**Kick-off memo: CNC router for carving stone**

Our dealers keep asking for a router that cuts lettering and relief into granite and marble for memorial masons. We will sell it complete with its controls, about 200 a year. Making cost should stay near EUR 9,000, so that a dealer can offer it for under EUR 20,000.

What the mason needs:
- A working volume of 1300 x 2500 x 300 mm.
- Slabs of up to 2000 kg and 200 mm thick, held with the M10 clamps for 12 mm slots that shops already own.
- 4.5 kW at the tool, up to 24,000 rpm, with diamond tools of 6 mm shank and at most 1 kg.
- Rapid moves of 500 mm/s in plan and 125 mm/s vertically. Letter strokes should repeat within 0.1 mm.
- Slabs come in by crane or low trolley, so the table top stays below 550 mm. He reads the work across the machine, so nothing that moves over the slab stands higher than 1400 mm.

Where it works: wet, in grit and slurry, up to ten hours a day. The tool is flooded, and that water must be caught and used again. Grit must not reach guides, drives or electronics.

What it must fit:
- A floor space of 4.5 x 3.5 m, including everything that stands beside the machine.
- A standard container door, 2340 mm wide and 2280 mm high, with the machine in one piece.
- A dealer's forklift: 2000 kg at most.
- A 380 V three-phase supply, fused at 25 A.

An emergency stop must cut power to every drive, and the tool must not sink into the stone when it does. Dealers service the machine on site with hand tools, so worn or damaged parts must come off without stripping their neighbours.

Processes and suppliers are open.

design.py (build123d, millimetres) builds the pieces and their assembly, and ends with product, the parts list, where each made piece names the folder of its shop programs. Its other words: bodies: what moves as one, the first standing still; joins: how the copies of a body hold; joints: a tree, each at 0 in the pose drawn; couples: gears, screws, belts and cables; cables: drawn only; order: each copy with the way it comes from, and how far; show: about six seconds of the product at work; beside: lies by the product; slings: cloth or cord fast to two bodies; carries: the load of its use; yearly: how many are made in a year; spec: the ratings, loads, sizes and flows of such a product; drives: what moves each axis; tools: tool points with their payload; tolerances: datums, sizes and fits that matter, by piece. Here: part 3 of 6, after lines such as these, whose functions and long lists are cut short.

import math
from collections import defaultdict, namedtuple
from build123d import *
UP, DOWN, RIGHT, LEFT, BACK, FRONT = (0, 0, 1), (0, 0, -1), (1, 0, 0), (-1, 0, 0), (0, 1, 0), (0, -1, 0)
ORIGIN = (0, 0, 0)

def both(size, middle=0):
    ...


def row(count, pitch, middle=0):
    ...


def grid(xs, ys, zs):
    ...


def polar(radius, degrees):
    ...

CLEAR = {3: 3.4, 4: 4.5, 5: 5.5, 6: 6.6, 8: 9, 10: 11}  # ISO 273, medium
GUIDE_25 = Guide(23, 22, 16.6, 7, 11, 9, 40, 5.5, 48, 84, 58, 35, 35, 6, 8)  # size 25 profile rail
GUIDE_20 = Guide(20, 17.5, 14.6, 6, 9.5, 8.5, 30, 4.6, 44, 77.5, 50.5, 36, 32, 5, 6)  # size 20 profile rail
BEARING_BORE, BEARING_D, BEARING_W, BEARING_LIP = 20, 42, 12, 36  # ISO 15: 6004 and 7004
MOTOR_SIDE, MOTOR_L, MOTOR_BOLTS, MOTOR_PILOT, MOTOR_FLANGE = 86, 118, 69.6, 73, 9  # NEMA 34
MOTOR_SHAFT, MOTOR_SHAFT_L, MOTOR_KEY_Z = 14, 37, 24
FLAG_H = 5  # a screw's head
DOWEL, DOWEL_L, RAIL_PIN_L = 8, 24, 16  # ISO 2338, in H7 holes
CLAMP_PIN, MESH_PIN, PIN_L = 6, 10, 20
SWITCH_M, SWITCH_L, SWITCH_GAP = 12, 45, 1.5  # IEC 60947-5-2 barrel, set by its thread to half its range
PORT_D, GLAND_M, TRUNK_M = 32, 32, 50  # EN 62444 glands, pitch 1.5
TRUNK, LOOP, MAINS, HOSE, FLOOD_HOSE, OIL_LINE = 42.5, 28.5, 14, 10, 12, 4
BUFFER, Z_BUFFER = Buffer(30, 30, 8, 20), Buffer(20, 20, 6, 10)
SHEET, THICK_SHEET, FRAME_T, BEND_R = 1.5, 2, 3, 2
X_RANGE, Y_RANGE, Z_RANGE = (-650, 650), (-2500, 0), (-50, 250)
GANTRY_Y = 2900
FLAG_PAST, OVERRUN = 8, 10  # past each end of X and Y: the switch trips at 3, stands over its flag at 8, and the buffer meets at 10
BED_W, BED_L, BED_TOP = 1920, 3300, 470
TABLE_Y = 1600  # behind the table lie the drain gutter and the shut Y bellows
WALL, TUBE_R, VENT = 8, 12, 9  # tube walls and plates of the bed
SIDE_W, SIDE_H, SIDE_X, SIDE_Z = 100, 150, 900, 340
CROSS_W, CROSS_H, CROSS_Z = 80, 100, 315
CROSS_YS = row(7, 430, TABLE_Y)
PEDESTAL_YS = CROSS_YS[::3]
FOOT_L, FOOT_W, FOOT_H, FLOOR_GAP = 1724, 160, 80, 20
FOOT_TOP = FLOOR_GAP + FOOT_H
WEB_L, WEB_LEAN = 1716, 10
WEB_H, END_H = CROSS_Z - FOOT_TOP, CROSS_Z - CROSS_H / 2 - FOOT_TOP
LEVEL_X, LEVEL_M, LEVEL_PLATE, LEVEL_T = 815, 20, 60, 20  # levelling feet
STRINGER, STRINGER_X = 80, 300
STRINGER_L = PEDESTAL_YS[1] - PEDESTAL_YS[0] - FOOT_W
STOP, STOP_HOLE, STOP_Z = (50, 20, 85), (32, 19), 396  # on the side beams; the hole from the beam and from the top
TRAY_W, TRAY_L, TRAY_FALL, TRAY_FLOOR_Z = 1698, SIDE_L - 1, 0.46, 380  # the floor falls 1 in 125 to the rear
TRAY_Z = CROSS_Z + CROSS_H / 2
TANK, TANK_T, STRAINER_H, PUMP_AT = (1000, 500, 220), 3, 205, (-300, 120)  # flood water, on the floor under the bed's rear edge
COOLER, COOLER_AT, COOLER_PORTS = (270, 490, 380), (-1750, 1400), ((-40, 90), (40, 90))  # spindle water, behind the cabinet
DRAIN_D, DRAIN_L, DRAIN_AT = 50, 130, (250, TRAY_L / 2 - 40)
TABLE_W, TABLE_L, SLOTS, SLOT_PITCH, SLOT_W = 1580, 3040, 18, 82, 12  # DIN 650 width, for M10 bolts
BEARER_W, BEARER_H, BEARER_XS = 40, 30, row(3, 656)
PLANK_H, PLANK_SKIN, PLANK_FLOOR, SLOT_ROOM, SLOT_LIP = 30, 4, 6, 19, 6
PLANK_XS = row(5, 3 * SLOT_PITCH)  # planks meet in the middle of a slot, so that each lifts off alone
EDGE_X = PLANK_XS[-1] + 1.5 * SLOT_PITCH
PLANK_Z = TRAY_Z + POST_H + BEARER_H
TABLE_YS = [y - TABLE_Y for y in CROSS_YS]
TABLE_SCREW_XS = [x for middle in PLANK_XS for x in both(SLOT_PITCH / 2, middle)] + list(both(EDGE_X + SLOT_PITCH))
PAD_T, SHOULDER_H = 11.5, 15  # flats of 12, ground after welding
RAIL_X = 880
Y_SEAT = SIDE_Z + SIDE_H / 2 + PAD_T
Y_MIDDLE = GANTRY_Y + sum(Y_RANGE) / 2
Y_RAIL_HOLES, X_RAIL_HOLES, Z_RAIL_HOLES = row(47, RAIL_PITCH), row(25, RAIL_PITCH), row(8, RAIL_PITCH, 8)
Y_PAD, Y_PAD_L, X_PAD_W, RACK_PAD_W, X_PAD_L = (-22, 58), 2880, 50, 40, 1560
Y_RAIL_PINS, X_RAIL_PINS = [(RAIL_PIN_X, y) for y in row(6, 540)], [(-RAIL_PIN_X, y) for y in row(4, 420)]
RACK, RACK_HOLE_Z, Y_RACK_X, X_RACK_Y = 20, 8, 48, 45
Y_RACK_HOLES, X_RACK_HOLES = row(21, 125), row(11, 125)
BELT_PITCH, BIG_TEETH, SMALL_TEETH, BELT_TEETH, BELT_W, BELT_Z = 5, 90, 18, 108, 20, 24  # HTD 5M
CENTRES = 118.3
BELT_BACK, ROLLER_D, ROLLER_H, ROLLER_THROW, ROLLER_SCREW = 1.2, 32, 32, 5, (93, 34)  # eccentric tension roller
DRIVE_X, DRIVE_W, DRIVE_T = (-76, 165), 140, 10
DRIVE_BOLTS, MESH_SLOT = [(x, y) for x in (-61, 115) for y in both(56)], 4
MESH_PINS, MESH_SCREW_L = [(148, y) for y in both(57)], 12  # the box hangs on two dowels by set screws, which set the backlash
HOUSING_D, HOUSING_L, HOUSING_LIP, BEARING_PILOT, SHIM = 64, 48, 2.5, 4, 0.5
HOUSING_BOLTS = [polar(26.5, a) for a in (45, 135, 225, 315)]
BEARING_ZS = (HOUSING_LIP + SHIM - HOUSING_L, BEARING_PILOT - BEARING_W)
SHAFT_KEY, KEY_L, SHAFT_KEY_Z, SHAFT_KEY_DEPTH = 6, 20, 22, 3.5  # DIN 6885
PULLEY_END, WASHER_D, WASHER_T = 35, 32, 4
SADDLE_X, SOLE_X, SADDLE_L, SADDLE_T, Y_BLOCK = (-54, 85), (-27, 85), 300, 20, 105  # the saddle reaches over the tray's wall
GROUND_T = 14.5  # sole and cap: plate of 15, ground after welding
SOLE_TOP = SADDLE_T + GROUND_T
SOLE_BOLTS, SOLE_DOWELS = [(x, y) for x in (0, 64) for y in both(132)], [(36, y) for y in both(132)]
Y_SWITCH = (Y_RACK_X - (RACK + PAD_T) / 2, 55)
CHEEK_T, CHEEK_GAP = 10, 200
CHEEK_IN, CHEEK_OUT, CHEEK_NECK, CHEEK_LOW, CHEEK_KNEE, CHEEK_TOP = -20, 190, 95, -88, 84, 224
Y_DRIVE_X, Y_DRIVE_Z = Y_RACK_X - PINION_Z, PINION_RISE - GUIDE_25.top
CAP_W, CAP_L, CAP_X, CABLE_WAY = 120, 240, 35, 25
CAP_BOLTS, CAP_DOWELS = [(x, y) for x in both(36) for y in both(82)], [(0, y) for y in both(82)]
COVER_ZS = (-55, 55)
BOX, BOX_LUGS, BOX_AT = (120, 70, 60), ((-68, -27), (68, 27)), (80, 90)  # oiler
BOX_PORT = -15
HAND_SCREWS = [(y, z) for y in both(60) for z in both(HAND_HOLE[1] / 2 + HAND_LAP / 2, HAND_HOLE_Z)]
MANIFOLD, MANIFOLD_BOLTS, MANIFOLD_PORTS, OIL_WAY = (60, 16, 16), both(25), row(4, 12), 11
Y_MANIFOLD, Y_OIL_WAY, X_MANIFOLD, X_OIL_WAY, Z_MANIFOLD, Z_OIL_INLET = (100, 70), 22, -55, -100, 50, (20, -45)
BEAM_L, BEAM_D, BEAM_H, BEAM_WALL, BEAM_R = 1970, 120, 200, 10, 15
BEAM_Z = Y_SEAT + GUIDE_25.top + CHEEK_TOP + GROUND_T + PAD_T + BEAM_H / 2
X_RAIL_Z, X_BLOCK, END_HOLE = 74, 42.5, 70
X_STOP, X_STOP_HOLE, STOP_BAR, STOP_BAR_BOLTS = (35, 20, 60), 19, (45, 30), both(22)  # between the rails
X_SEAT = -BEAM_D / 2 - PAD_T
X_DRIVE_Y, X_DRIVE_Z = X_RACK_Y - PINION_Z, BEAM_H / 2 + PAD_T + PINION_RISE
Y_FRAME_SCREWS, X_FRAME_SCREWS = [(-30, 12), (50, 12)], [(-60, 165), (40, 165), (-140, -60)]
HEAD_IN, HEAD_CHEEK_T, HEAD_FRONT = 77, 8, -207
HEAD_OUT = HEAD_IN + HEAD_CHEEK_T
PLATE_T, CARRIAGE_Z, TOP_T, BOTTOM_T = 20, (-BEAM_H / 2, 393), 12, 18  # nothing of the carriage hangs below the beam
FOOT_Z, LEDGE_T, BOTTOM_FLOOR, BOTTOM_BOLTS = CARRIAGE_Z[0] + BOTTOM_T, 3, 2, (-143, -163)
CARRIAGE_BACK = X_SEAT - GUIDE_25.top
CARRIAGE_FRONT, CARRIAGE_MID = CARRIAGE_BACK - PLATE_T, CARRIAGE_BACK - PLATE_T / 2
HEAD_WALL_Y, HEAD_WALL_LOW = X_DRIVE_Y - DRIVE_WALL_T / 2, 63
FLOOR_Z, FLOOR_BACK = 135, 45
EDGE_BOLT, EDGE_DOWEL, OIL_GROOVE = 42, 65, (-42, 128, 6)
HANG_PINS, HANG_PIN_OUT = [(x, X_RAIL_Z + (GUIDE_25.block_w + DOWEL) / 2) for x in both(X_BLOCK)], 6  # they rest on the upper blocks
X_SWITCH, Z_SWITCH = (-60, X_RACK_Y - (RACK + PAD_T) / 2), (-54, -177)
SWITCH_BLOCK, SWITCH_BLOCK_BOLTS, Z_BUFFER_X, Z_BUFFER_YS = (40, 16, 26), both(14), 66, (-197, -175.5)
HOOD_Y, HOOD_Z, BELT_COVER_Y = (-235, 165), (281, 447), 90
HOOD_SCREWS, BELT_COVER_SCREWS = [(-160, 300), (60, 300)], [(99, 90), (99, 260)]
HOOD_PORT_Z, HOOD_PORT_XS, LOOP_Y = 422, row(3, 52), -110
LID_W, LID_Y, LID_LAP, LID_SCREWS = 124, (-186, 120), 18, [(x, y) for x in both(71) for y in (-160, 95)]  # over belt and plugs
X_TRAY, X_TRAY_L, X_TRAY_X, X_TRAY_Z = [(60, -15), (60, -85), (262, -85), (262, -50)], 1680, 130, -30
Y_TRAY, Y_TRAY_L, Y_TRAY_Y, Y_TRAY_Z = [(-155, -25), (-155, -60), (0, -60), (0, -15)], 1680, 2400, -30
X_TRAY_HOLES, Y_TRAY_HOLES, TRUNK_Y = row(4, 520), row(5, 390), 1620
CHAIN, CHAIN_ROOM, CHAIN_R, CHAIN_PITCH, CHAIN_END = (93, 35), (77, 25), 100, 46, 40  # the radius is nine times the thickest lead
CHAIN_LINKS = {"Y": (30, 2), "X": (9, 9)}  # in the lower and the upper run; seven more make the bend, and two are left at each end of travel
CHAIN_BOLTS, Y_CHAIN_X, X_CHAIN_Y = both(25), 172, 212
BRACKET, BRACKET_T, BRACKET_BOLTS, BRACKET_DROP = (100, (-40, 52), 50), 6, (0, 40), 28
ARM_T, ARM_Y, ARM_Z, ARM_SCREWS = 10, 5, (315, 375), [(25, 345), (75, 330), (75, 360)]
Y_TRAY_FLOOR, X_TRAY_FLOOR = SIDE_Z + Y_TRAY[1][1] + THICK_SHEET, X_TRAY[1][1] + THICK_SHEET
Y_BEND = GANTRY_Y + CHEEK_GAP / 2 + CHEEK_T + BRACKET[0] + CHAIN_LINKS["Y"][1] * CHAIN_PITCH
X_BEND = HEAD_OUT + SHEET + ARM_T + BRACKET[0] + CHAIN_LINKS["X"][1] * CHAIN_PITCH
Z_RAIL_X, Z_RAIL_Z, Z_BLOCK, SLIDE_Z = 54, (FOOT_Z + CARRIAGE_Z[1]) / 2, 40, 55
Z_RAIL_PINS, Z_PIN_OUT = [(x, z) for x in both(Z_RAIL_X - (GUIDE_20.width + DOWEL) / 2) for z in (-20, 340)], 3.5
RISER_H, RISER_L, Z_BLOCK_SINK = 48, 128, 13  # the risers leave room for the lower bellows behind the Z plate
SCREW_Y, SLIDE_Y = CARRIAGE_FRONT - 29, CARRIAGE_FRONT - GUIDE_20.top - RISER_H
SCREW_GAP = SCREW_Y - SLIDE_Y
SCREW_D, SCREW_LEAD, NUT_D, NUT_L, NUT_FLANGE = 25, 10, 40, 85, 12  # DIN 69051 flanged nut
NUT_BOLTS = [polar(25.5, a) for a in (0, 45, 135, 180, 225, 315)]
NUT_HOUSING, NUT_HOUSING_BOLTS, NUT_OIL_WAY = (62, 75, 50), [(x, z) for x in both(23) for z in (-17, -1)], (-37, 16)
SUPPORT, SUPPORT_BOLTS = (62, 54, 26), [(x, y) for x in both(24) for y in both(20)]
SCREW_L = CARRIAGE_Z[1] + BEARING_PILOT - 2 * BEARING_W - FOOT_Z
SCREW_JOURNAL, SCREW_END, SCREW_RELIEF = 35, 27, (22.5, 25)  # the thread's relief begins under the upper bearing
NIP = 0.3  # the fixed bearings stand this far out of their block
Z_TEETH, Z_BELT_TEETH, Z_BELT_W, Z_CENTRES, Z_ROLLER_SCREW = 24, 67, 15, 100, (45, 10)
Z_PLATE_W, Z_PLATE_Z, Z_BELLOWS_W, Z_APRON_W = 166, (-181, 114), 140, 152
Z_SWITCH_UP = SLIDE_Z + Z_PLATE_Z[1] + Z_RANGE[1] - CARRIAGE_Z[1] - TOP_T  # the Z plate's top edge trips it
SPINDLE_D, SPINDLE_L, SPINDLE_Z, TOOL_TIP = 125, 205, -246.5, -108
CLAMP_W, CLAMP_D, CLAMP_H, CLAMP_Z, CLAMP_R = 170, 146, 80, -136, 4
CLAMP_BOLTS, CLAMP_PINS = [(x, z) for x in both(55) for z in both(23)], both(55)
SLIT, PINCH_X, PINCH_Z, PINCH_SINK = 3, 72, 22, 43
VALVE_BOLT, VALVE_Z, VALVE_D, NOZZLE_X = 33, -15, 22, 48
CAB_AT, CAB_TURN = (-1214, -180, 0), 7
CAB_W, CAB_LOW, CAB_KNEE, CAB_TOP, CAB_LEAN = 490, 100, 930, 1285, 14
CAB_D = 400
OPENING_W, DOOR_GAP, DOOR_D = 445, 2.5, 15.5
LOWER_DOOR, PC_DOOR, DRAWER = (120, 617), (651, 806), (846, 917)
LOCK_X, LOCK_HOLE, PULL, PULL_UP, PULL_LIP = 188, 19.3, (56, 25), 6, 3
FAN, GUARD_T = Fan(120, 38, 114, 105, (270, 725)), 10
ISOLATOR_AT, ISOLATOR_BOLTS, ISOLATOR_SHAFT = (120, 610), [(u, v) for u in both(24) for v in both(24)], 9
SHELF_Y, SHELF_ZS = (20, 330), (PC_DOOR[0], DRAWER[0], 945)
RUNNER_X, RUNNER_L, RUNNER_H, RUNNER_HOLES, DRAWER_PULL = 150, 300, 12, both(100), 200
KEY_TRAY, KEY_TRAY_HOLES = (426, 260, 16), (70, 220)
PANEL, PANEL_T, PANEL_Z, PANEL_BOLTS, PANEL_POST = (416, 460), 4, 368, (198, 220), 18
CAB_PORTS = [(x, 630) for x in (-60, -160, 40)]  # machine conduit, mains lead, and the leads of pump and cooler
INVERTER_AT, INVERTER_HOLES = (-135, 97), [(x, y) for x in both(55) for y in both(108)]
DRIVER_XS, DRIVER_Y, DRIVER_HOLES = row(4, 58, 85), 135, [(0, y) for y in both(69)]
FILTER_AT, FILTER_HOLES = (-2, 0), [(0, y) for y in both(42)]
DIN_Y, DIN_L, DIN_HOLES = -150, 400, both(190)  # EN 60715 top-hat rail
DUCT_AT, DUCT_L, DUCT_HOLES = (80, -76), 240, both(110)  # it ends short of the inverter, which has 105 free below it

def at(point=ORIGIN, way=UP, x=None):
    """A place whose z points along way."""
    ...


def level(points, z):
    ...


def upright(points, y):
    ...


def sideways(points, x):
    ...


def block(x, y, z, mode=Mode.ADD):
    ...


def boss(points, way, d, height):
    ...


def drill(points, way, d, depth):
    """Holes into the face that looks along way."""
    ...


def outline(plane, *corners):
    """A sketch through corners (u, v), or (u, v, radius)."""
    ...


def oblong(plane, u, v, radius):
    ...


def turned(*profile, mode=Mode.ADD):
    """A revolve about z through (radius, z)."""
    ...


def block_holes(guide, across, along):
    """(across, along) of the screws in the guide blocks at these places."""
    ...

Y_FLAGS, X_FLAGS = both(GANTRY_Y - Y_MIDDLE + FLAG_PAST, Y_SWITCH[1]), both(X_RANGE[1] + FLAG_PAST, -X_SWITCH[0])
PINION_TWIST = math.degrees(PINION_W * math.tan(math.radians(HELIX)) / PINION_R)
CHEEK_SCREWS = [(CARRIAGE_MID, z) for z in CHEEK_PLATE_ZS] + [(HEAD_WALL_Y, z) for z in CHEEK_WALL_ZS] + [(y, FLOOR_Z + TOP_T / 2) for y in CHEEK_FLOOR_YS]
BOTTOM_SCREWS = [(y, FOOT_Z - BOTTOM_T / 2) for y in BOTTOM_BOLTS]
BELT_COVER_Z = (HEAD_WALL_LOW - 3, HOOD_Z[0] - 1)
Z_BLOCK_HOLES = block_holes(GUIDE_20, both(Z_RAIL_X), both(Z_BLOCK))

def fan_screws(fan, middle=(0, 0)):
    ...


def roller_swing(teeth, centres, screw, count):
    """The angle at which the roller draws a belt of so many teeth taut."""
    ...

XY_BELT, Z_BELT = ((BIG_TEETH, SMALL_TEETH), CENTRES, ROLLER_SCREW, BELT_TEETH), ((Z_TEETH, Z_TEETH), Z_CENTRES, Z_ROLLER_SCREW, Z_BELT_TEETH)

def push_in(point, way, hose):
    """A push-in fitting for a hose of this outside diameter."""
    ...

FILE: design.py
def make_strainer():
    h = STRAINER_H
    with BuildPart() as part:
        turned((0, 0), (70, 0), (80, h - 1), (84, h - 1), (84, h), (79, h), (69, 1), (0, 1))
        with Locations((0, 0, h / 2)):
            with PolarLocations(75, 36):
                Box(20, 1, h - 50, mode=Mode.SUBTRACT)
    return part.part


def make_water_cooler():
    """Tank, pump, radiator and fan in one case; hoses and leads are at its back."""
    w, l, h = COOLER
    with BuildPart() as part:
        extrude(oblong(Plane.XZ, both(w / 2), (15, h - 15), 8), amount=l / 2, both=True)
        boss(grid(both(w / 2 - 30), both(l / 2 - 40), 0), UP, 30, 15)
        boss([(0, l / 2 - 70, h - 15)], UP, 60, 15)  # filler cap
        for z in row(10, 20, h / 2):
            block(both(w / 2 - 35), (-l / 2, 5 - l / 2), both(5, z), Mode.SUBTRACT)  # grille
        for x, z in COOLER_PORTS:
            push_in((x, l / 2, z), BACK, HOSE)
    return part.part


def make_manifold():
    """Four push-in ports on each long side, each outlet with its metering valve."""
    l, w, h = MANIFOLD
    with BuildPart() as part:
        block(both(l / 2), both(w / 2), (0, h))
        drill(grid(MANIFOLD_BOLTS, 0, h), UP, CLEAR[4], h)
        for way in (FRONT, BACK):
            drill(grid(MANIFOLD_PORTS, way[1] * w / 2, h / 2), way, OIL_LINE, 5)
    return part.part


def make_oiler():
    w, l, h = BOX
    with BuildPart() as part:
        extrude(oblong(Plane.XY, both(w / 2 + 16), both(l / 2), 5), amount=4)
        extrude(oblong(Plane.XY, both(w / 2), both(l / 2), 6), amount=h)
        block(both(w / 2 - 3), both(l / 2 - 3), (4, h - 3), Mode.SUBTRACT)
        drill(level(BOX_LUGS, 4), UP, CLEAR[5], 4)
        drill([(-BOX_PORT, 0, 4)], UP, PORT_D, 4)
        boss([(-30, BOX[1] / 2, 35)], BACK, 30, 10)  # filler cap
        boss([(25, BOX[1] / 2, 35)], BACK, 10, 35)  # hand pump
        boss([(25, BOX[1] / 2 + 35, 35)], BACK, 30, 10)
    return part.part


# ================================================================ Bought: cabinet
def make_castor():
    trail, r = 18, 37.5
    with BuildPart() as part:
        turned((0, 84), (26, 84), (26, 94), (18, CAB_LOW), (5, CAB_LOW), (5, CAB_LOW + 15), (0, CAB_LOW + 15))
        for x in (-16, 13.5):
            extrude(outline(Plane.YZ.offset(x), (-20, 85), (trail - 10, r - 10, 6), (trail + 12, r - 10, 6), (20, 85)), amount=2.5)
        boss([(-18, trail, r)], RIGHT, 10, 36)
        boss([(-12, trail, r)], RIGHT, 2 * r, 24)
    return part.part


def hinge_half(way):
    turned((0, 0), (5, 0), (5, 21 * way), (2, 25 * way), (0, 25 * way))
    block(sorted((2 * way, 14 * way)), (2, 5.5), sorted((way, 21 * way)))


def make_hinge_pin():
    with BuildPart() as part:
        hinge_half(-1)
        turned((0, 0), (2.95, 0), (2.95, 16), (2.2, 17), (0, 17))
    return part.part


def make_hinge_socket():
    with BuildPart() as part:
        hinge_half(1)
        drill([ORIGIN], DOWN, 6, 18)
    return part.part


def make_lock_barrel(plate_h):
    with BuildPart() as part:
        extrude(oblong(Plane.XY, both(11.5), both(plate_h / 2), 11), amount=3)
        boss([ORIGIN], DOWN, 19, DOOR_D + THICK_SHEET - 0.1)
        drill([(0, 0, 3)], UP, 12.1, 25)
    return part.part


def make_lock_plug():
    with BuildPart() as part:
        turned((0, 5), (7.5, 5), (7.5, 3.05), (6, 3.05), (6, -DOOR_D - THICK_SHEET), (0, -DOOR_D - THICK_SHEET))
        block(both(3.5), both(3.5), (-DOOR_D - 4.5, 0))
        block(both(0.8), both(4), (-5, 5), Mode.SUBTRACT)
    return part.part


def make_lock_cam():
    with BuildPart() as part:
        extrude(oblong(Plane.XY, (-9, 35), both(9), 6), amount=-2)
        block(both(3.5), both(3.5), (-2, 0), Mode.SUBTRACT)
    return part.part


def make_drawer_pull():
    w, h = PULL[0] / 2 - 0.15, PULL[1] / 2 - 0.15
    with BuildPart() as part:
        extrude(oblong(Plane.XY, both(w + 4), both(h + 4), 4), amount=2)
        extrude(oblong(Plane.XY, both(w), both(h), 2), amount=-20)
        extrude(outline(Plane.YZ, (-h - 0.6, -SHEET), (h + 0.6, -SHEET), (h - 0.1, -6), (0.1 - h, -6)), amount=8, both=True)  # barbs
        extrude(oblong(Plane.XY, both(w - 1.2), both(h - 1.2), 1), amount=-18.5, mode=Mode.SUBTRACT)
        extrude(oblong(Plane.XY, both(w - 1.2), (1.2 - h, h - 1.2 - PULL_LIP), 1), amount=2, mode=Mode.SUBTRACT)  # the finger hooks behind the lip
    return part.part


def make_runner_track():
    with BuildPart() as part:
        block(both(17.5), both(RUNNER_L / 2), (0, 10))
        extrude(outline(Plane.XZ, (-13.1, 4.95), (13.1, 4.95), (10.1, 10), (-10.1, 10)), amount=RUNNER_L, both=True, mode=Mode.SUBTRACT)
        block((5, 10), (120 - DRAWER_PULL, 130), (2.5, 5), Mode.SUBTRACT)  # the stop lug runs here
        drill(grid(0, RUNNER_HOLES, 0), DOWN, 4, 5)
    return part.part


RUNNER_TAPS = grid(0, [y - sum(SHELF_Y) / 2 for y in KEY_TRAY_HOLES], RUNNER_H)


def make_runner_bar():
    with BuildPart() as part:
        extrude(outline(Plane.XZ, (-13, 5), (13, 5), (10, 10), (10, RUNNER_H), (-10, RUNNER_H), (-10, 10)), amount=RUNNER_L / 2, both=True)
        block((6, 9), (120, 130), (3, 5))
        drill(RUNNER_TAPS, UP, 4, 6)
    return part.part


def make_button(cap_d, cap_h):
    with BuildPart() as part:
        turned((0, -45), (9, -45), (9, -16), (11, -16), (11, 0), (14, 0), (14, 5), (9, 5), (9, cap_h - 7), (cap_d / 2, cap_h - 7), (cap_d / 2, cap_h, 3), (0, cap_h))
    return part.part


def make_fan(fan):
    r = fan.bore / 2
    with BuildPart() as part:
        extrude(oblong(Plane.XY, both(fan.side / 2), both(fan.side / 2), 6), amount=fan.thick)
        turned((22, 0), (r, 0), (r, fan.thick), (22, fan.thick), mode=Mode.SUBTRACT)
        with Locations((0, 0, 1.5)):
            with PolarLocations(r / 2 + 11, 4):
                Box(r - 19, 5, 3)
        with Locations((0, 0, fan.thick / 2)):
            with PolarLocations(r / 2 + 8.5, 7):
                Box(r - 22, 24, 1.5, rotation=(35, 0, 0))
        drill(level(fan_screws(fan), 0), DOWN, 4, fan.thick)
    return part.part


def make_air_filter(fan):
    half, mouth = fan.side / 2, fan.bolts / 2 - 6
    with BuildPart() as part:
        extrude(oblong(Plane.XY, both(half), both(half), 6), amount=GUARD_T)
        drill([ORIGIN], DOWN, fan.bore, 4)
        for y in row(int(fan.bolts // 8), 8):
            extrude(outline(Plane.YZ, (y, 4), (y + 6, 4), (y, GUARD_T), (y - 6, GUARD_T)), amount=mouth, both=True, mode=Mode.SUBTRACT)
        drill(level(fan_screws(fan), 0), DOWN, CLEAR[4], GUARD_T)
    return part.part


def make_isolator():
    with BuildPart() as part:
        extrude(oblong(Plane.XY, both(30), both(30), 3), amount=60)
        drill(level(ISOLATOR_BOLTS, 0), DOWN, 4, 12)
        drill([ORIGIN], DOWN, ISOLATOR_SHAFT, 15)
    return part.part


def make_isolator_handle():
    with BuildPart() as part:
        extrude(oblong(Plane.XY, both(32), both(32), 4), amount=GUARD_T)
        boss([(0, 0, GUARD_T)], UP, 48, 8)
        extrude(oblong(Plane.XY.offset(GUARD_T), both(6), both(24), 4), amount=24)
        drill([(6, 14, GUARD_T + 16)], RIGHT, 8, 12)  # for a padlock
        boss([ORIGIN], DOWN, ISOLATOR_SHAFT, 14)
        drill(level(ISOLATOR_BOLTS, 0), DOWN, CLEAR[4], GUARD_T)
    return part.part


def make_monitor():
    with BuildPart() as part:
        extrude(oblong(Plane.XY, both(100), (-55, 95), 40), amount=10)
        block(both(30), (30, 55), (10, 170))
        extrude(oblong(Plane.XZ, both(175), (22, 296), 6), amount=-35)
        block(both(152), (0, 2), (50, 278), Mode.SUBTRACT)
    return part.part


def make_screen():
    with BuildPart() as part:
        block(both(150.5), (0.5, 2), (51.5, 276.5))
    return part.part


def make_computer():
    with BuildPart() as part:
        extrude(oblong(Plane.XZ, both(170), (0, 110), 4), amount=135, both=True)
        block((-150, 0), (-135, -133), (60, 95), Mode.SUBTRACT)
        boss([(130, -135, 55)], FRONT, 16, 2)
    return part.part


def make_keyboard():
    with BuildPart() as part:
        extrude(oblong(Plane.XY, both(190), both(62), 6), amount=14)
        with Locations((0, 0, 16)):
            with GridLocations(19, 21, 19, 5):
                Box(16, 17, 4)
    return part.part


def flanged_unit(flange, size, holes):
    block(both(flange[0] / 2), both(flange[1] / 2), (0, 4))
    block(both(size[0] / 2), both(size[1] / 2), (0, size[2]))
    drill(level(holes, 4), UP, CLEAR[4], 4)


def make_inverter():
    with BuildPart() as part:
        flanged_unit((130, 230), (130, 200, 155), INVERTER_HOLES)
        block(both(35), (0, 85), (155, 162))  # keypad
        boss([(0, 25, 162)], UP, 16, 8)
        for x in row(9, 12):
            block(both(3, x), both(100), (8, 45), Mode.SUBTRACT)  # heat sink
    return part.part


def make_stepper_driver():
    with BuildPart() as part:
        flanged_unit((48, 150), (48, 122, 97), DRIVER_HOLES)
        for y in both(30):
            block((4, 18), both(22, y), (97, 109))  # signal and motor plugs
        for x in (-19, -12, -5):
            block(both(2, x), both(61), (60, 97), Mode.SUBTRACT)
    return part.part


def make_mains_filter():
    with BuildPart() as part:
        flanged_unit((56, 96), (56, 68, 60), FILTER_HOLES)
    return part.part


def make_wire_duct():
    with BuildPart() as part:
        block(both(DUCT_L / 2), both(16), (0, 45))
        block(both(DUCT_L / 2), both(14.5), (1, 45), Mode.SUBTRACT)
        with Locations(*grid(row(DUCT_L // 20 - 1, 20), 0, 30)):
            Box(10, 40, 40, mode=Mode.SUBTRACT)
        drill(grid(DUCT_HOLES, 0, 1), UP, CLEAR[4], 1)
    return part.part


def make_din_rail():
    half = [(13.5, 0), (13.5, 6.5), (17.5, 6.5), (17.5, 7.5), (12.5, 7.5), (12.5, 1)]
    with BuildPart() as part:
        extrude(outline(Plane.YZ, *half, *[(-y, z) for y, z in half[::-1]]), amount=DIN_L / 2, both=True)
        drill(grid(DIN_HOLES, 0, 1), UP, CLEAR[4], 1)
    return part.part


def make_din_unit(width, height, poles):
    """A device that clips on the top-hat rail, with a row of terminals above and below."""
    half = [(17.6, 7.5), (17.6, 6.45), (17, 6.45), (18, 3), (42, 3), (42, height - 20), (22, height - 20), (22, height)]
    with BuildPart() as part:
        extrude(outline(Plane.YZ, *half, *[(-y, z) for y, z in half[::-1]]), amount=width / 2, both=True)
        drill(grid(row(poles, width / poles), both(32), height - 20), UP, 5, 4)
    return part.part


def make_transformer():
    with BuildPart() as part:
        turned((4.5, 0), (90, 0, 14), (90, 82, 14), (55, 82), (55, 85), (4.5, 85))  # its centre is potted
    return part.part


# ================================================================ Where the copies go
PLACES, BODIES = defaultdict(list), defaultdict(list)


def fit(name, body, frame, points=(ORIGIN,), way=UP, x=None):
    """One copy at each point of the frame, its z along way."""
    for point in points:
        PLACES[name].append(frame * at(point, way, x))
        BODIES[body].append(f"{name}-{len(PLACES[name])}")


FLOOR, BED, TABLE = Location(), Pos(0, BED_L / 2, 0), Pos(0, TABLE_Y, 0)
TRAY, TUB = BED * Pos(0, 0, TRAY_FLOOR_Z) * Rot(-TRAY_FALL, 0, 0), Pos(0, BED_L, 0)
WATER_COOLER = at((*COOLER_AT, 0), UP, FRONT)
HANDS = {1: Rot(0, 0, 0), -1: Rot(0, 0, 180)}  # the left side is the right one, turned round
TRACKS = {s: Pos(s * RAIL_X, Y_MIDDLE, Y_SEAT) * turn for s, turn in HANDS.items()}
UPRIGHTS = {s: Pos(s * RAIL_X, GANTRY_Y, Y_SEAT + GUIDE_25.top) * turn for s, turn in HANDS.items()}
PEDESTAL_ENDS = [Pos(0, y, 0) * HANDS[s] * Pos(WEB_L / 2 - 26, 0, FOOT_TOP + END_H / 2) * Rot(0, -WEB_LEAN, 0) for y in PEDESTAL_YS for s in (-1, 1)]
BEAM = Pos(0, GANTRY_Y, BEAM_Z)
SCREW = BEAM * Pos(0, SCREW_Y, 0)
Z_MOTOR = SCREW * Pos(0, Z_CENTRES, CARRIAGE_Z[1])
SLIDE = BEAM * Pos(0, SLIDE_Y, SLIDE_Z)
CLAMP = SLIDE * Pos(0, -PLATE_T - CLAMP_D / 2, CLAMP_Z)
SPINDLE = CLAMP * Pos(0, 0, SPINDLE_Z - CLAMP_Z)
BELT_BOXES = {
    "y right": ("gantry", UPRIGHTS[1] * at((Y_DRIVE_X, 0, Y_DRIVE_Z), RIGHT, UP)),
    "y left": ("gantry", UPRIGHTS[-1] * at((Y_DRIVE_X, 0, Y_DRIVE_Z), RIGHT, UP)),
    "x": ("carriage", BEAM * at((0, X_DRIVE_Y, X_DRIVE_Z), BACK, UP)),
}
REAR_CHEEKS = {s: at((s * (RAIL_X + BOX_AT[0]), GANTRY_Y + CHEEK_GAP / 2 + CHEEK_T, Y_SEAT + GUIDE_25.top + BOX_AT[1]), BACK, LEFT) for s in HANDS}
GROMMET = REAR_CHEEKS[-1] * Pos(BOX_PORT, 0, 0)
TRAY_PORT = at((-RAIL_X - Y_CHAIN_X, TRUNK_Y, Y_TRAY_FLOOR - THICK_SHEET), DOWN)
HOOD_PORTS = {name: BEAM * at((x, HOOD_Y[1], HOOD_PORT_Z), BACK, LEFT) for name, x in zip(("Motor gland", "Loom gland", "Hose gland"), HOOD_PORT_XS)}
LOOP_PORT = BEAM * at((HEAD_OUT + SHEET, LOOP_Y, HOOD_PORT_Z), RIGHT)
MANIFOLDS = [(body, box * at((*Y_MANIFOLD, -PAD_T), DOWN)) for body, box in list(BELT_BOXES.values())[:2]]
MANIFOLDS += [("carriage", BEAM * Pos(0, X_MANIFOLD, FLOOR_Z + TOP_T)), ("slide", SLIDE * at((0, 0, Z_MANIFOLD), BACK))]
CHAINS = {"Y": at((-RAIL_X - Y_CHAIN_X, Y_BEND, Y_TRAY_FLOOR), UP, BACK), "X": BEAM * Pos(X_BEND, X_CHAIN_Y, X_TRAY_FLOOR)}
CABINET = Pos(CAB_AT) * Rot(0, 0, CAB_TURN)
SWITCHBOARD = CABINET * at((0, CAB_D - PANEL_POST - PANEL_T, PANEL_Z), FRONT)
CABINET_PORTS = {name: CABINET * at(port, BACK, LEFT) for name, port in zip(("Trunk gland", "Mains gland", "Pump gland"), upright(CAB_PORTS, CAB_D))}
HINGE_AT = (DOOR_GAP / 2 - OPENING_W / 2, -5.5)
DOORS, LOCK_BARRELS = {"lower door": LOWER_DOOR, "computer door": PC_DOOR}, ("Handle lock barrel", "Lock barrel")
EARTHED = {
    "Tray side-2": ("bed", BED * at((THICK_SHEET - TRAY_W / 2, -400, TRAY_Z + 9), RIGHT)),
    "Pedestal end-3": ("bed", PEDESTAL_ENDS[2] * at((WALL / 2, 0, 30), RIGHT)),
    "Rear cheek-2": ("gantry", REAR_CHEEKS[-1] * Pos(5, 85, 0)),
    "Hood-1": ("carriage", BEAM * at((-60, HOOD_Y[1] - SHEET, 365), FRONT)),
    "Cabinet back-1": ("bed", CABINET * Pos(-130, 290, CAB_LOW + SHEET)),
    "Mounting plate-1": ("bed", SWITCHBOARD * Pos(172, -205, 0)),
    "Hatch-1": ("bed", CABINET * at((-170, CAB_D, 720), FRONT)),
    **{f"{name.capitalize()}-1": (name, CABINET * at((-190, SHEET, opening[0] + 75), BACK)) for name, opening in DOORS.items()},
}
DIN_UNITS = {  # width, height and terminals, from the left
    "Breaker": (54, 75, 3), "Residual-current device": (36, 75, 2), "Contactor": (45, 90, 4), "Safety relay": (22.5, 105, 3), "Control supply": (40, 105, 4),
    "Pump relay": (16, 70, 2), "Spindle relay": (16, 70, 2), "Transformer breaker": (36, 75, 2), "Fuse row": (33, 70, 4), "Terminal row": (84, 50, 16),
}
DIN_PITCHES = [size[0] + 1 for size in DIN_UNITS.values()]
DIN_XS = {name: sum(DIN_PITCHES[:k]) + (DIN_PITCHES[k] - sum(DIN_PITCHES)) / 2 for k, name in enumerate(DIN_UNITS)}


def fit_bed():
    fit("Foot tube", "bed", FLOOR, grid(0, PEDESTAL_YS, FLOOR_GAP + FOOT_H / 2))
    for y in PEDESTAL_YS:
        fit("Foot plate", "bed", FLOOR, grid(both(LEVEL_X), y, FLOOR_GAP + WALL))
        fit("Levelling foot", "bed", FLOOR, grid(both(LEVEL_X), y, 0))
        fit("Pedestal web", "bed", FLOOR, grid(0, both((CROSS_W + WALL) / 2, y), FOOT_TOP))
        for s in (-1, 1):
            fit("Foot cap", "bed", Pos(0, y, 0) * HANDS[s], [(FOOT_L / 2, 0, FLOOR_GAP + FOOT_H / 2)], RIGHT)
    for end in PEDESTAL_ENDS:
        fit("Pedestal end", "bed", end)
    fit("Stringer", "bed", TABLE, [(x, y, FLOOR_GAP + STRINGER / 2) for y in both((STRINGER_L + FOOT_W) / 2) for x in both(STRINGER_X)])
    fit("Cross member", "bed", FLOOR, grid(0, CROSS_YS, CROSS_Z))
    fit("Right side beam", "bed", BED, [(SIDE_X, 0, SIDE_Z)])
    fit("Left side beam", "bed", BED, [(-SIDE_X, 0, SIDE_Z)])
    fit("Apron", "bed", BED, grid(0, both((BED_L - WALL) / 2), BED_TOP))
    fit("Water tank", "bed", TUB)
    fit("Pump", "bed", TUB, [(*PUMP_AT, TANK_T)])
    fit("Strainer", "bed", BED, [(*DRAIN_AT, TANK_T)])
    fit("Water cooler", "bed", WATER_COOLER)
    fit("Tray floor", "bed", TRAY)
    for turn in HANDS.values():
        fit("Tray side", "bed", BED * turn, [(TRAY_W / 2, 0, TRAY_Z)])
        fit("Tray end", "bed", BED * turn, [(0, TRAY_L / 2, TRAY_Z)])
    fit("Drain pipe", "bed", TRAY, [(*DRAIN_AT, THICK_SHEET)])
    fit("Post", "bed", TABLE, grid(BEARER_XS, TABLE_YS, TRAY_Z))
    fit("Bearer", "bed", TABLE, grid(0, TABLE_YS, PLANK_Z - BEARER_H))
    fit("Bearer screw", "bed", TABLE, grid(BEARER_XS, TABLE_YS, PLANK_Z))
    fit("Plank", "bed", TABLE, grid(PLANK_XS, 0, PLANK_Z))
    fit("Plank screw", "bed", TABLE, grid(TABLE_SCREW_XS, TABLE_YS, PLANK_Z + PLANK_FLOOR))
    fit("Facing strip", "bed", TABLE, grid(row(SLOTS + 1, SLOT_PITCH), 0, PLANK_Z + PLANK_H))
    for s, track in TRACKS.items():
        fit("Edge bar", "bed", TABLE * HANDS[s], [(EDGE_X, 0, PLANK_Z)])
        fit_rail("Y", "bed", track, Y_RAIL_HOLES, Y_RAIL_PINS)
        fit_rack("Y", "bed", track * Pos(Y_RACK_X - RACK / 2, 0, 0), Y_RACK_HOLES, [s * y for y in Y_FLAGS])
        flank = Pos(s * (SIDE_X + SIDE_W / 2), Y_MIDDLE, STOP_Z) * HANDS[s]
        fit_stops("Stop block", "bed", flank, GANTRY_Y - Y_MIDDLE + CHEEK_GAP / 2 + CHEEK_T, STOP_HOLE[0])
    tray = Pos(-SIDE_X - SIDE_W / 2, Y_TRAY_Y, SIDE_Z)
    fit("Y cable tray", "bed", tray)
    fit("Y tray screw", "bed", tray, grid(-THICK_SHEET, Y_TRAY_HOLES, Y_TRAY_Z), LEFT)
    fit_gland("Trunk gland", "bed", TRAY_PORT, THICK_SHEET)


def fit_rail(axis, body, frame, holes, pins):
    fit(f"{axis} pad", body, frame)
    fit(f"{axis} rail pin", body, frame, level(pins, -PAD_T))
    fit(f"{axis} rail", body, frame)
    fit(f"{axis} rail screw", body, frame, grid(0, holes, GUIDE_25.height - GUIDE_25.sink))


def fit_stops(name, body, frame, reach, out):
    """At both ends of a travel along y; what meets the buffers reaches so far from the middle."""
    face = reach + OVERRUN + BUFFER.height
    for way in (FRONT, BACK):
        fit(name, body, frame, [(0, -way[1] * (face + STOP[1] / 2), 0)])
        fit("Buffer", body, frame, [(out, -way[1] * face, 0)], way)


def fit_rack(axis, body, frame, holes, flags):
    fit(f"{axis} shoulder", body, frame)
    fit(f"{axis} rack", body, frame)
    fit(f"{axis} rack screw", body, frame, grid(RACK - 7, holes, RACK_HOLE_Z), RIGHT)
    fit("Home flag", body, frame, grid(-PAD_T / 2, flags, SHOULDER_H))


def fit_switch(body, frame, spot, tip, nut):
    fit("Home switch", body, frame, [(*spot, tip)])
    fit("Switch nut", body, frame, [(*spot, nut)])


Y_FRONT_BELLOWS, Y_REAR_BELLOWS = (TRAY_L / 2 - THICK_SHEET - SADDLE_L / 2 - FRAME_T + s * (GANTRY_Y - BED_L / 2) for s in (1, -1))
X_BELLOWS_L = BEAM_L / 2 - HEAD_OUT - FRAME_T
Z_BELLOWS_L = HOOD_Z[1] - SHEET - SLIDE_Z - Z_PLATE_Z[1]
Z_APRON_L = SLIDE_Z - RISER_L / 2 - CARRIAGE_Z[0] - LEDGE_T

def fit_gantry():
    for s, side in UPRIGHTS.items():
        for y in both(s):
            fit("Y block", "gantry", side, [(0, y * Y_BLOCK, -GUIDE_25.top)], UP, (-y, 0, 0))  # the oil fittings face each other
        fit("Saddle", "gantry", side)
        fit("Y block screw", "gantry", side, level(block_holes(GUIDE_25, [0], both(Y_BLOCK)), SADDLE_T - 7))
        fit_switch("gantry", side, (Y_SWITCH[0], s * Y_SWITCH[1]), SHOULDER_H + FLAG_H + SWITCH_GAP - GUIDE_25.top, SADDLE_T)
        fit("Sole", "gantry", side, [(0, 0, SADDLE_T)])
        fit("Sole screw", "gantry", side, level(SOLE_BOLTS, SOLE_TOP))
        fit("Sole dowel", "gantry", side, level(SOLE_DOWELS, SADDLE_T - DOWEL_L / 2))
        fit("Front cheek", "gantry", side, [(0, -s * (CHEEK_GAP + CHEEK_T) / 2, 0)])
        fit("Rear cheek", "gantry", side, [(0, s * (CHEEK_GAP + CHEEK_T) / 2, 0)])
        fit("Inner wall", "gantry", side, [(CHEEK_IN, 0, 0)])
        fit("Hand hole cover", "gantry", side, [(CHEEK_IN, 0, 0)])
        fit("Hand hole screw", "gantry", side, sideways(HAND_SCREWS, CHEEK_IN - SHEET), LEFT)
        fit("Drive wall", "gantry", side, [(Y_DRIVE_X, 0, Y_DRIVE_Z)], RIGHT, UP)
        fit("Upright cover", "gantry", side)
        fit("Upright cover screw", "gantry", side, grid(CHEEK_OUT + SHEET, both((CHEEK_GAP + CHEEK_T) / 2), COVER_ZS), RIGHT)
        cap = side * Pos(CAP_X, 0, CHEEK_TOP + GROUND_T)
        fit("Upright cap", "gantry", cap, [(0, 0, -GROUND_T)])
        fit("Beam foot", "gantry", cap)
        fit("Beam screw", "gantry", cap, level(CAP_BOLTS, PAD_T))
        fit("Beam dowel", "gantry", cap, level(CAP_DOWELS, PAD_T - DOWEL_L))
        fit("Y bellows frame", "gantry", side, grid(0, both(s * (SADDLE_L + FRAME_T) / 2), 0))
        for y in (-s, s):
            fit("Y frame screw", "gantry", side, upright(Y_FRAME_SCREWS, y * (SADDLE_L / 2 + FRAME_T)), (0, y, 0))
        fit("Y front bellows", "gantry", side, [(0, -s * (SADDLE_L / 2 + FRAME_T + Y_FRONT_BELLOWS / 2), 0)], FRONT)
        fit("Y rear bellows", "gantry", side, [(0, s * (SADDLE_L / 2 + FRAME_T + Y_REAR_BELLOWS / 2), 0)], FRONT)
    fit("Oiler", "gantry", REAR_CHEEKS[1])
    fit("Oiler screw", "gantry", REAR_CHEEKS[1], level(BOX_LUGS, 4))
    fit("Grommet", "gantry", GROMMET)
    fit("Beam", "gantry", BEAM)
    fit("Beam end", "gantry", BEAM, grid(both((BEAM_L + WALL) / 2), 0, 0))
    for way in (RIGHT, LEFT):
        fit("Beam plug", "gantry", BEAM, [(way[0] * (BEAM_L / 2 + WALL), 0, 0)], way)
    fit_stops("X stop block", "gantry", BEAM * at((0, -BEAM_D / 2, 0), UP, FRONT), X_RANGE[1] + HEAD_IN, X_STOP_HOLE)
    for z in both(X_RAIL_Z):
        fit_rail("X", "gantry", BEAM * at((0, X_SEAT, z), FRONT, UP), X_RAIL_HOLES, X_RAIL_PINS)
    fit("Rack pad", "gantry", BEAM, [(0, X_RACK_Y + (RACK - RACK_PAD_W) / 2, BEAM_H / 2 + PAD_T)], UP, BACK)
    fit_rack("X", "gantry", BEAM * at((0, X_RACK_Y - RACK / 2, BEAM_H / 2 + PAD_T), UP, BACK), X_RACK_HOLES, X_FLAGS)
    fit("X cable tray", "gantry", BEAM, [(X_TRAY_X, 0, 0)])
    fit("X tray screw", "gantry", BEAM * Pos(X_TRAY_X, 0, 0), grid(X_TRAY_HOLES, BEAM_D / 2 + THICK_SHEET, X_TRAY_Z), BACK)


def fit_motor(rotor, body, frame):
    fit("Motor screw", body, frame, grid(both(MOTOR_BOLTS / 2), both(MOTOR_BOLTS / 2), -MOTOR_FLANGE), DOWN)
    fit("Motor key", rotor, frame, [(MOTOR_SHAFT / 2 - 3, 0, MOTOR_KEY_Z)])


def fit_roller(body, frame, belt, z):
    """On the plate at z."""
    fit("Tension roller", body, frame, [(*belt[2], z)], UP, (*polar(1, roller_swing(*belt)), 0))
    fit("Roller screw", body, frame, [(*belt[2], z + ROLLER_H - 6)])


def fit_belt_boxes():
    for name, (body, box) in BELT_BOXES.items():
        pinion, rotor = f"{name} pinion", f"{name} rotor"
        shaft, motor = box * Rot(0, 0, -PINION_TWIST / 2), box * Pos(CENTRES, 0, 0)
        fit("Drive plate", body, box)
        fit("Drive screw", body, box, level(DRIVE_BOLTS, DRIVE_T))
        fit("Mesh pin", body, box, level(MESH_PINS, DRIVE_T - PIN_L))
        fit("Mesh screw", body, box, [(x + MESH_PIN / 2 + MESH_SCREW_L, y, DRIVE_T / 2) for x, y in MESH_PINS], RIGHT)
        fit("Bearing housing", body, box)
        fit("Housing screw", body, box, level(HOUSING_BOLTS, DRIVE_T))
        fit("Shim", body, box, [(0, 0, BEARING_ZS[0] - SHIM)])
        fit("Bearing outer ring", body, box, grid(0, 0, BEARING_ZS))
        fit("Bearing inner ring", pinion, box, grid(0, 0, BEARING_ZS))
        fit("Outer spacer", body, box, [(0, 0, BEARING_ZS[0] + BEARING_W)])
        fit("Inner spacer", pinion, box, [(0, 0, BEARING_ZS[0] + BEARING_W)])
        fit("Pinion shaft", pinion, shaft)
        fit("Shaft key", pinion, shaft, [(BEARING_BORE / 2 - SHAFT_KEY_DEPTH, 0, SHAFT_KEY_Z)])
        fit("Big pulley", pinion, shaft)
        fit("End washer", pinion, shaft, [(0, 0, PULLEY_END)])
        fit("End screw", pinion, shaft, [(0, 0, PULLEY_END + WASHER_T)])
        fit("Drive belt", body, box, [(0, 0, BELT_Z)])
        fit_roller(body, box, XY_BELT, DRIVE_T)
        fit("Motor stator", body, motor)
        fit("Motor rotor", rotor, motor)
        fit_motor(rotor, body, motor)
        fit("Small pulley", rotor, motor)
        fit("Pulley set screw", rotor, motor, [(0, MOTOR_SHAFT / 2 + 4, BELT_Z)], BACK)


def fit_gland(name, body, frame, sheet=SHEET):
    fit(name, body, frame)
    fit("Trunk nut" if name == "Trunk gland" else "Gland nut", body, frame, [(0, 0, -sheet)], DOWN)


def fit_wiring():
    for (axis, frame), fixed, moving in zip(CHAINS.items(), ("bed", "gantry"), ("gantry", "carriage")):
        for body, links, z in zip((fixed, moving), CHAIN_LINKS[axis], (0, 2 * CHAIN_R)):
            end, bolts = frame * Pos(-links * CHAIN_PITCH, 0, z), [(-CHAIN_END / 2, y) for y in CHAIN_BOLTS]
            fit("Chain end", body, end)
            fit("Chain screw", body, end, level(bolts, (CHAIN[1] - CHAIN_ROOM[1]) / 2))
            if body == fixed:
                fit("Chain nut", body, end, level(bolts, -THICK_SHEET), DOWN)
        fit("Chain bracket", moving, end, [(-BRACKET[0], 0, 0)], DOWN)
        fit("Bracket screw", moving, end, grid(BRACKET_T - BRACKET[0], [-y for y in BRACKET_BOLTS], -BRACKET_DROP), RIGHT)
    for body, frame in MANIFOLDS:
        fit("Oil manifold", body, frame)
        fit("Manifold screw", body, frame, grid(MANIFOLD_BOLTS, 0, MANIFOLD[2]))
    for body, frame in EARTHED.values():
        for name, z in (("Earth stud", 0), ("Earth tag", 0.8), ("Earth nut", 1.8)):
            fit(name, body, frame, [(0, 0, z)])


def fit_carriage():
    low, high = CARRIAGE_Z
    top = high + TOP_T
    fit("X block", "carriage", BEAM, grid(both(X_BLOCK), X_SEAT, both(X_RAIL_Z)), FRONT, UP)
    fit("Carriage plate", "carriage", BEAM, [(0, CARRIAGE_MID, 0)])
    fit("Hanging pin", "carriage", BEAM, upright(HANG_PINS, CARRIAGE_BACK + HANG_PIN_OUT), FRONT)
    fit("Z rail pin", "carriage", BEAM, upright(Z_RAIL_PINS, CARRIAGE_FRONT - Z_PIN_OUT), BACK)
    fit("Stop bar", "carriage", BEAM, [(0, CARRIAGE_BACK, 0)])
    fit("Stop bar screw", "carriage", BEAM, grid(STOP_BAR_BOLTS, CARRIAGE_FRONT + 9, 0), FRONT)
    fit("X block screw", "carriage", BEAM, [(x, CARRIAGE_FRONT + 7, z) for z, x in block_holes(GUIDE_25, both(X_RAIL_Z), both(X_BLOCK))], FRONT)
    fit("Z rail", "carriage", BEAM, grid(both(Z_RAIL_X), CARRIAGE_FRONT, Z_RAIL_Z), FRONT)
    fit("Z rail screw", "carriage", BEAM * Pos(0, 0, Z_RAIL_Z), grid(both(Z_RAIL_X), CARRIAGE_FRONT - GUIDE_20.height + GUIDE_20.sink, Z_RAIL_HOLES), FRONT)
    fit("Head wall", "carriage", BELT_BOXES["x"][1])
    fit("Head floor", "carriage", BEAM, [(0, 0, FLOOR_Z)])
    fit_switch("carriage", BEAM, X_SWITCH, BEAM_H / 2 + PAD_T + SHOULDER_H + FLAG_H + SWITCH_GAP, FLOOR_Z + TOP_T)
    fit("Top plate", "carriage", BEAM, [(0, 0, high)])
    fit("Top plate screw", "carriage", BEAM, grid(both(EDGE_BOLT), (CARRIAGE_MID, HEAD_WALL_Y), top))
    fit("Top plate dowel", "carriage", BEAM, grid(both(EDGE_DOWEL), CARRIAGE_MID, top - DOWEL_L))
    holder = BEAM * Pos(*Z_SWITCH, top)
    fit("Switch block", "carriage", holder)
    fit("Switch block screw", "carriage", holder, grid(SWITCH_BLOCK_BOLTS, 0, SWITCH_BLOCK[2]))
    fit_switch("carriage", holder * at((0, 0, Z_SWITCH_UP), BACK), (0, 0), SLIDE_Y + SWITCH_GAP - Z_SWITCH[1], SWITCH_BLOCK[1] / 2)
    fit("Bottom plate", "carriage", SCREW, [(0, 0, low)])
    for y, z, way in zip(Z_BUFFER_YS, (high, FOOT_Z), (DOWN, UP)):
        fit("Z buffer", "carriage", BEAM, grid(both(Z_BUFFER_X), y, z), way)
    for hand, way in (("Right", RIGHT), ("Left", LEFT)):
        s = way[0]
        fit(f"{hand} head cheek", "carriage", BEAM, [(s * HEAD_IN, 0, 0)])
        fit("Cheek screw", "carriage", BEAM, sideways(CHEEK_SCREWS, s * HEAD_OUT), way)
        fit("Bottom plate screw", "carriage", BEAM, sideways(BOTTOM_SCREWS, s * HEAD_OUT), way)
        fit("X bellows frame", "carriage", BEAM, [(s * (HEAD_OUT + FRAME_T / 2), 0, 0)])
        fit("X frame screw", "carriage", BEAM, sideways(X_FRAME_SCREWS, s * (HEAD_OUT + FRAME_T)), way)
        fit("X bellows", "carriage", BEAM, [(s * (BEAM_L - X_BELLOWS_L) / 2, 0, 0)], RIGHT)
        fit("Hood screw", "carriage", BEAM, sideways(HOOD_SCREWS + BELT_COVER_SCREWS, s * (HEAD_OUT + SHEET)), way)
    fit("Hood", "carriage", BEAM, [(0, sum(HOOD_Y) / 2, HOOD_Z[1])], DOWN, LEFT)
    fit("Belt cover", "carriage", BEAM, [(0, HOOD_Y[1], sum(BELT_COVER_Z) / 2)], FRONT)
    fit("Hood lid", "carriage", BEAM, [(0, 0, HOOD_Z[1])])
    fit("Lid nut", "carriage", BEAM, level(LID_SCREWS, HOOD_Z[1] - SHEET), DOWN)
    fit("Lid screw", "carriage", BEAM, level(LID_SCREWS, HOOD_Z[1] + SHEET))
    for name, port in {**HOOD_PORTS, "Loop gland": LOOP_PORT}.items():
        fit_gland(name, "carriage", port)
    fit("Chain arm", "carriage", BEAM, [(HEAD_OUT + SHEET, 0, 0)])
    fit("Arm screw", "carriage", BEAM, sideways(ARM_SCREWS, HEAD_OUT + SHEET + ARM_T), RIGHT)
    fit("Bearing block", "carriage", SCREW, [(0, 0, high - NIP)])
    fit("Bearing block screw", "carriage", SCREW, level(SUPPORT_BOLTS, top))
    fixed, pulley = grid(0, 0, both(BEARING_W / 2, FOOT_Z + SCREW_L + BEARING_W / 2)), FOOT_Z + SCREW_L + SCREW_JOURNAL
    fit("Fixed bearing outer ring", "carriage", SCREW, fixed)
    fit("Fixed bearing inner ring", "z screw", SCREW, fixed)
    fit("Bearing outer ring", "carriage", SCREW, [(0, 0, FOOT_Z - BEARING_W)])
    fit("Bearing inner ring", "z screw", SCREW, [(0, 0, FOOT_Z - BEARING_W)])
    fit("Circlip", "z screw", SCREW, [(0, 0, FOOT_Z - BEARING_W - 1.2)])
    fit("Ball screw", "z screw", SCREW, [(0, 0, FOOT_Z)])
    fit("Bearing nut", "z screw", SCREW, [(0, 0, high + BEARING_PILOT)])
    fit("Z motor stator", "carriage", Z_MOTOR)
    fit("Z motor rotor", "z rotor", Z_MOTOR)
    fit("Z brake", "carriage", Z_MOTOR, [(0, 0, -MOTOR_L)], UP, LEFT)
    fit_motor("z rotor", "carriage", Z_MOTOR)
    fit("Motor key", "z screw", SCREW, [(MOTOR_SHAFT / 2 - 3, 0, pulley + SCREW_END / 2)])
    for body, y in (("z rotor", Z_CENTRES), ("z screw", 0)):
        fit("Z pulley", body, SCREW, [(0, y, pulley)])
        fit("Pulley set screw", body, SCREW, [(0, y + MOTOR_SHAFT / 2 + 4, pulley + 4)], BACK)
    fit("Z belt", "carriage", SCREW, [(0, 0, pulley + 18)], UP, BACK)
    fit_roller("carriage", SCREW * at(x=BACK), Z_BELT, top)


def fit_slide():
    for z, turn in zip(both(Z_BLOCK), (LEFT, RIGHT)):  # the oil fittings stand beyond the risers' ends
        fit("Z block", "slide", SLIDE, grid(both(Z_RAIL_X), CARRIAGE_FRONT - SLIDE_Y, z), FRONT, turn)
    fit("Riser", "slide", SLIDE, grid(both(Z_RAIL_X), 0, 0), BACK, UP)
    fit("Z plate", "slide", SLIDE)
    fit("Z block screw", "slide", SLIDE, upright(Z_BLOCK_HOLES, Z_BLOCK_SINK - PLATE_T), FRONT)
    fit("Nut housing", "slide", SLIDE, [(0, SCREW_GAP, 0)])
    fit("Nut housing screw", "slide", SLIDE, upright(NUT_HOUSING_BOLTS, 7 - PLATE_T), FRONT)
    nut = SLIDE * Pos(0, SCREW_GAP, NUT_HOUSING[2] / 2)
    fit("Ball nut", "slide", nut)
    fit("Ball nut screw", "slide", nut, level(NUT_BOLTS, NUT_FLANGE))
    fit("Z bellows", "slide", SLIDE, [(0, -PLATE_T, Z_PLATE_Z[1] + Z_BELLOWS_L / 2)])
    fit("Lower Z bellows", "slide", SLIDE, [(0, HEAD_FRONT - SLIDE_Y, -(RISER_L + Z_APRON_L) / 2)])
    fit("Spindle clamp", "slide", CLAMP)
    fit("Clamp pin", "slide", SLIDE, grid(CLAMP_PINS, -PLATE_T - PIN_L / 2, CLAMP_Z), BACK)
    fit("Clamp screw", "slide", SLIDE * Pos(0, 0, CLAMP_Z), upright(CLAMP_BOLTS, -9), BACK)
    fit("Pinch screw", "slide", CLAMP, grid(PINCH_X, PINCH_SINK - CLAMP_D / 2, both(PINCH_Z)), FRONT)
    valve = CLAMP * Pos(0, -CLAMP_D / 2, VALVE_Z)
    fit("Flood valve", "slide", valve)
    fit("Valve screw", "slide", valve, grid(both(VALVE_BOLT), -VALVE_D, 0), FRONT)
    for x in both(NOZZLE_X):
        fit("Flood nozzle", "slide", valve, [(x, -VALVE_D / 2, -12)], UP, (-x, (CLAMP_D + VALVE_D) / 2, 0))
    fit("Spindle housing", "slide", SPINDLE)
    fit("Spindle stator", "slide", SPINDLE)
    fit("Spindle front bearing pair", "slide", SPINDLE, [(0, 0, -22)])
    fit("Spindle rear bearing pair", "slide", SPINDLE, [(0, 0, 160)])
    for name in ("Spindle shaft", "Collet", "Collet nut", "Carving bit"):
        fit(name, "spindle", SPINDLE)
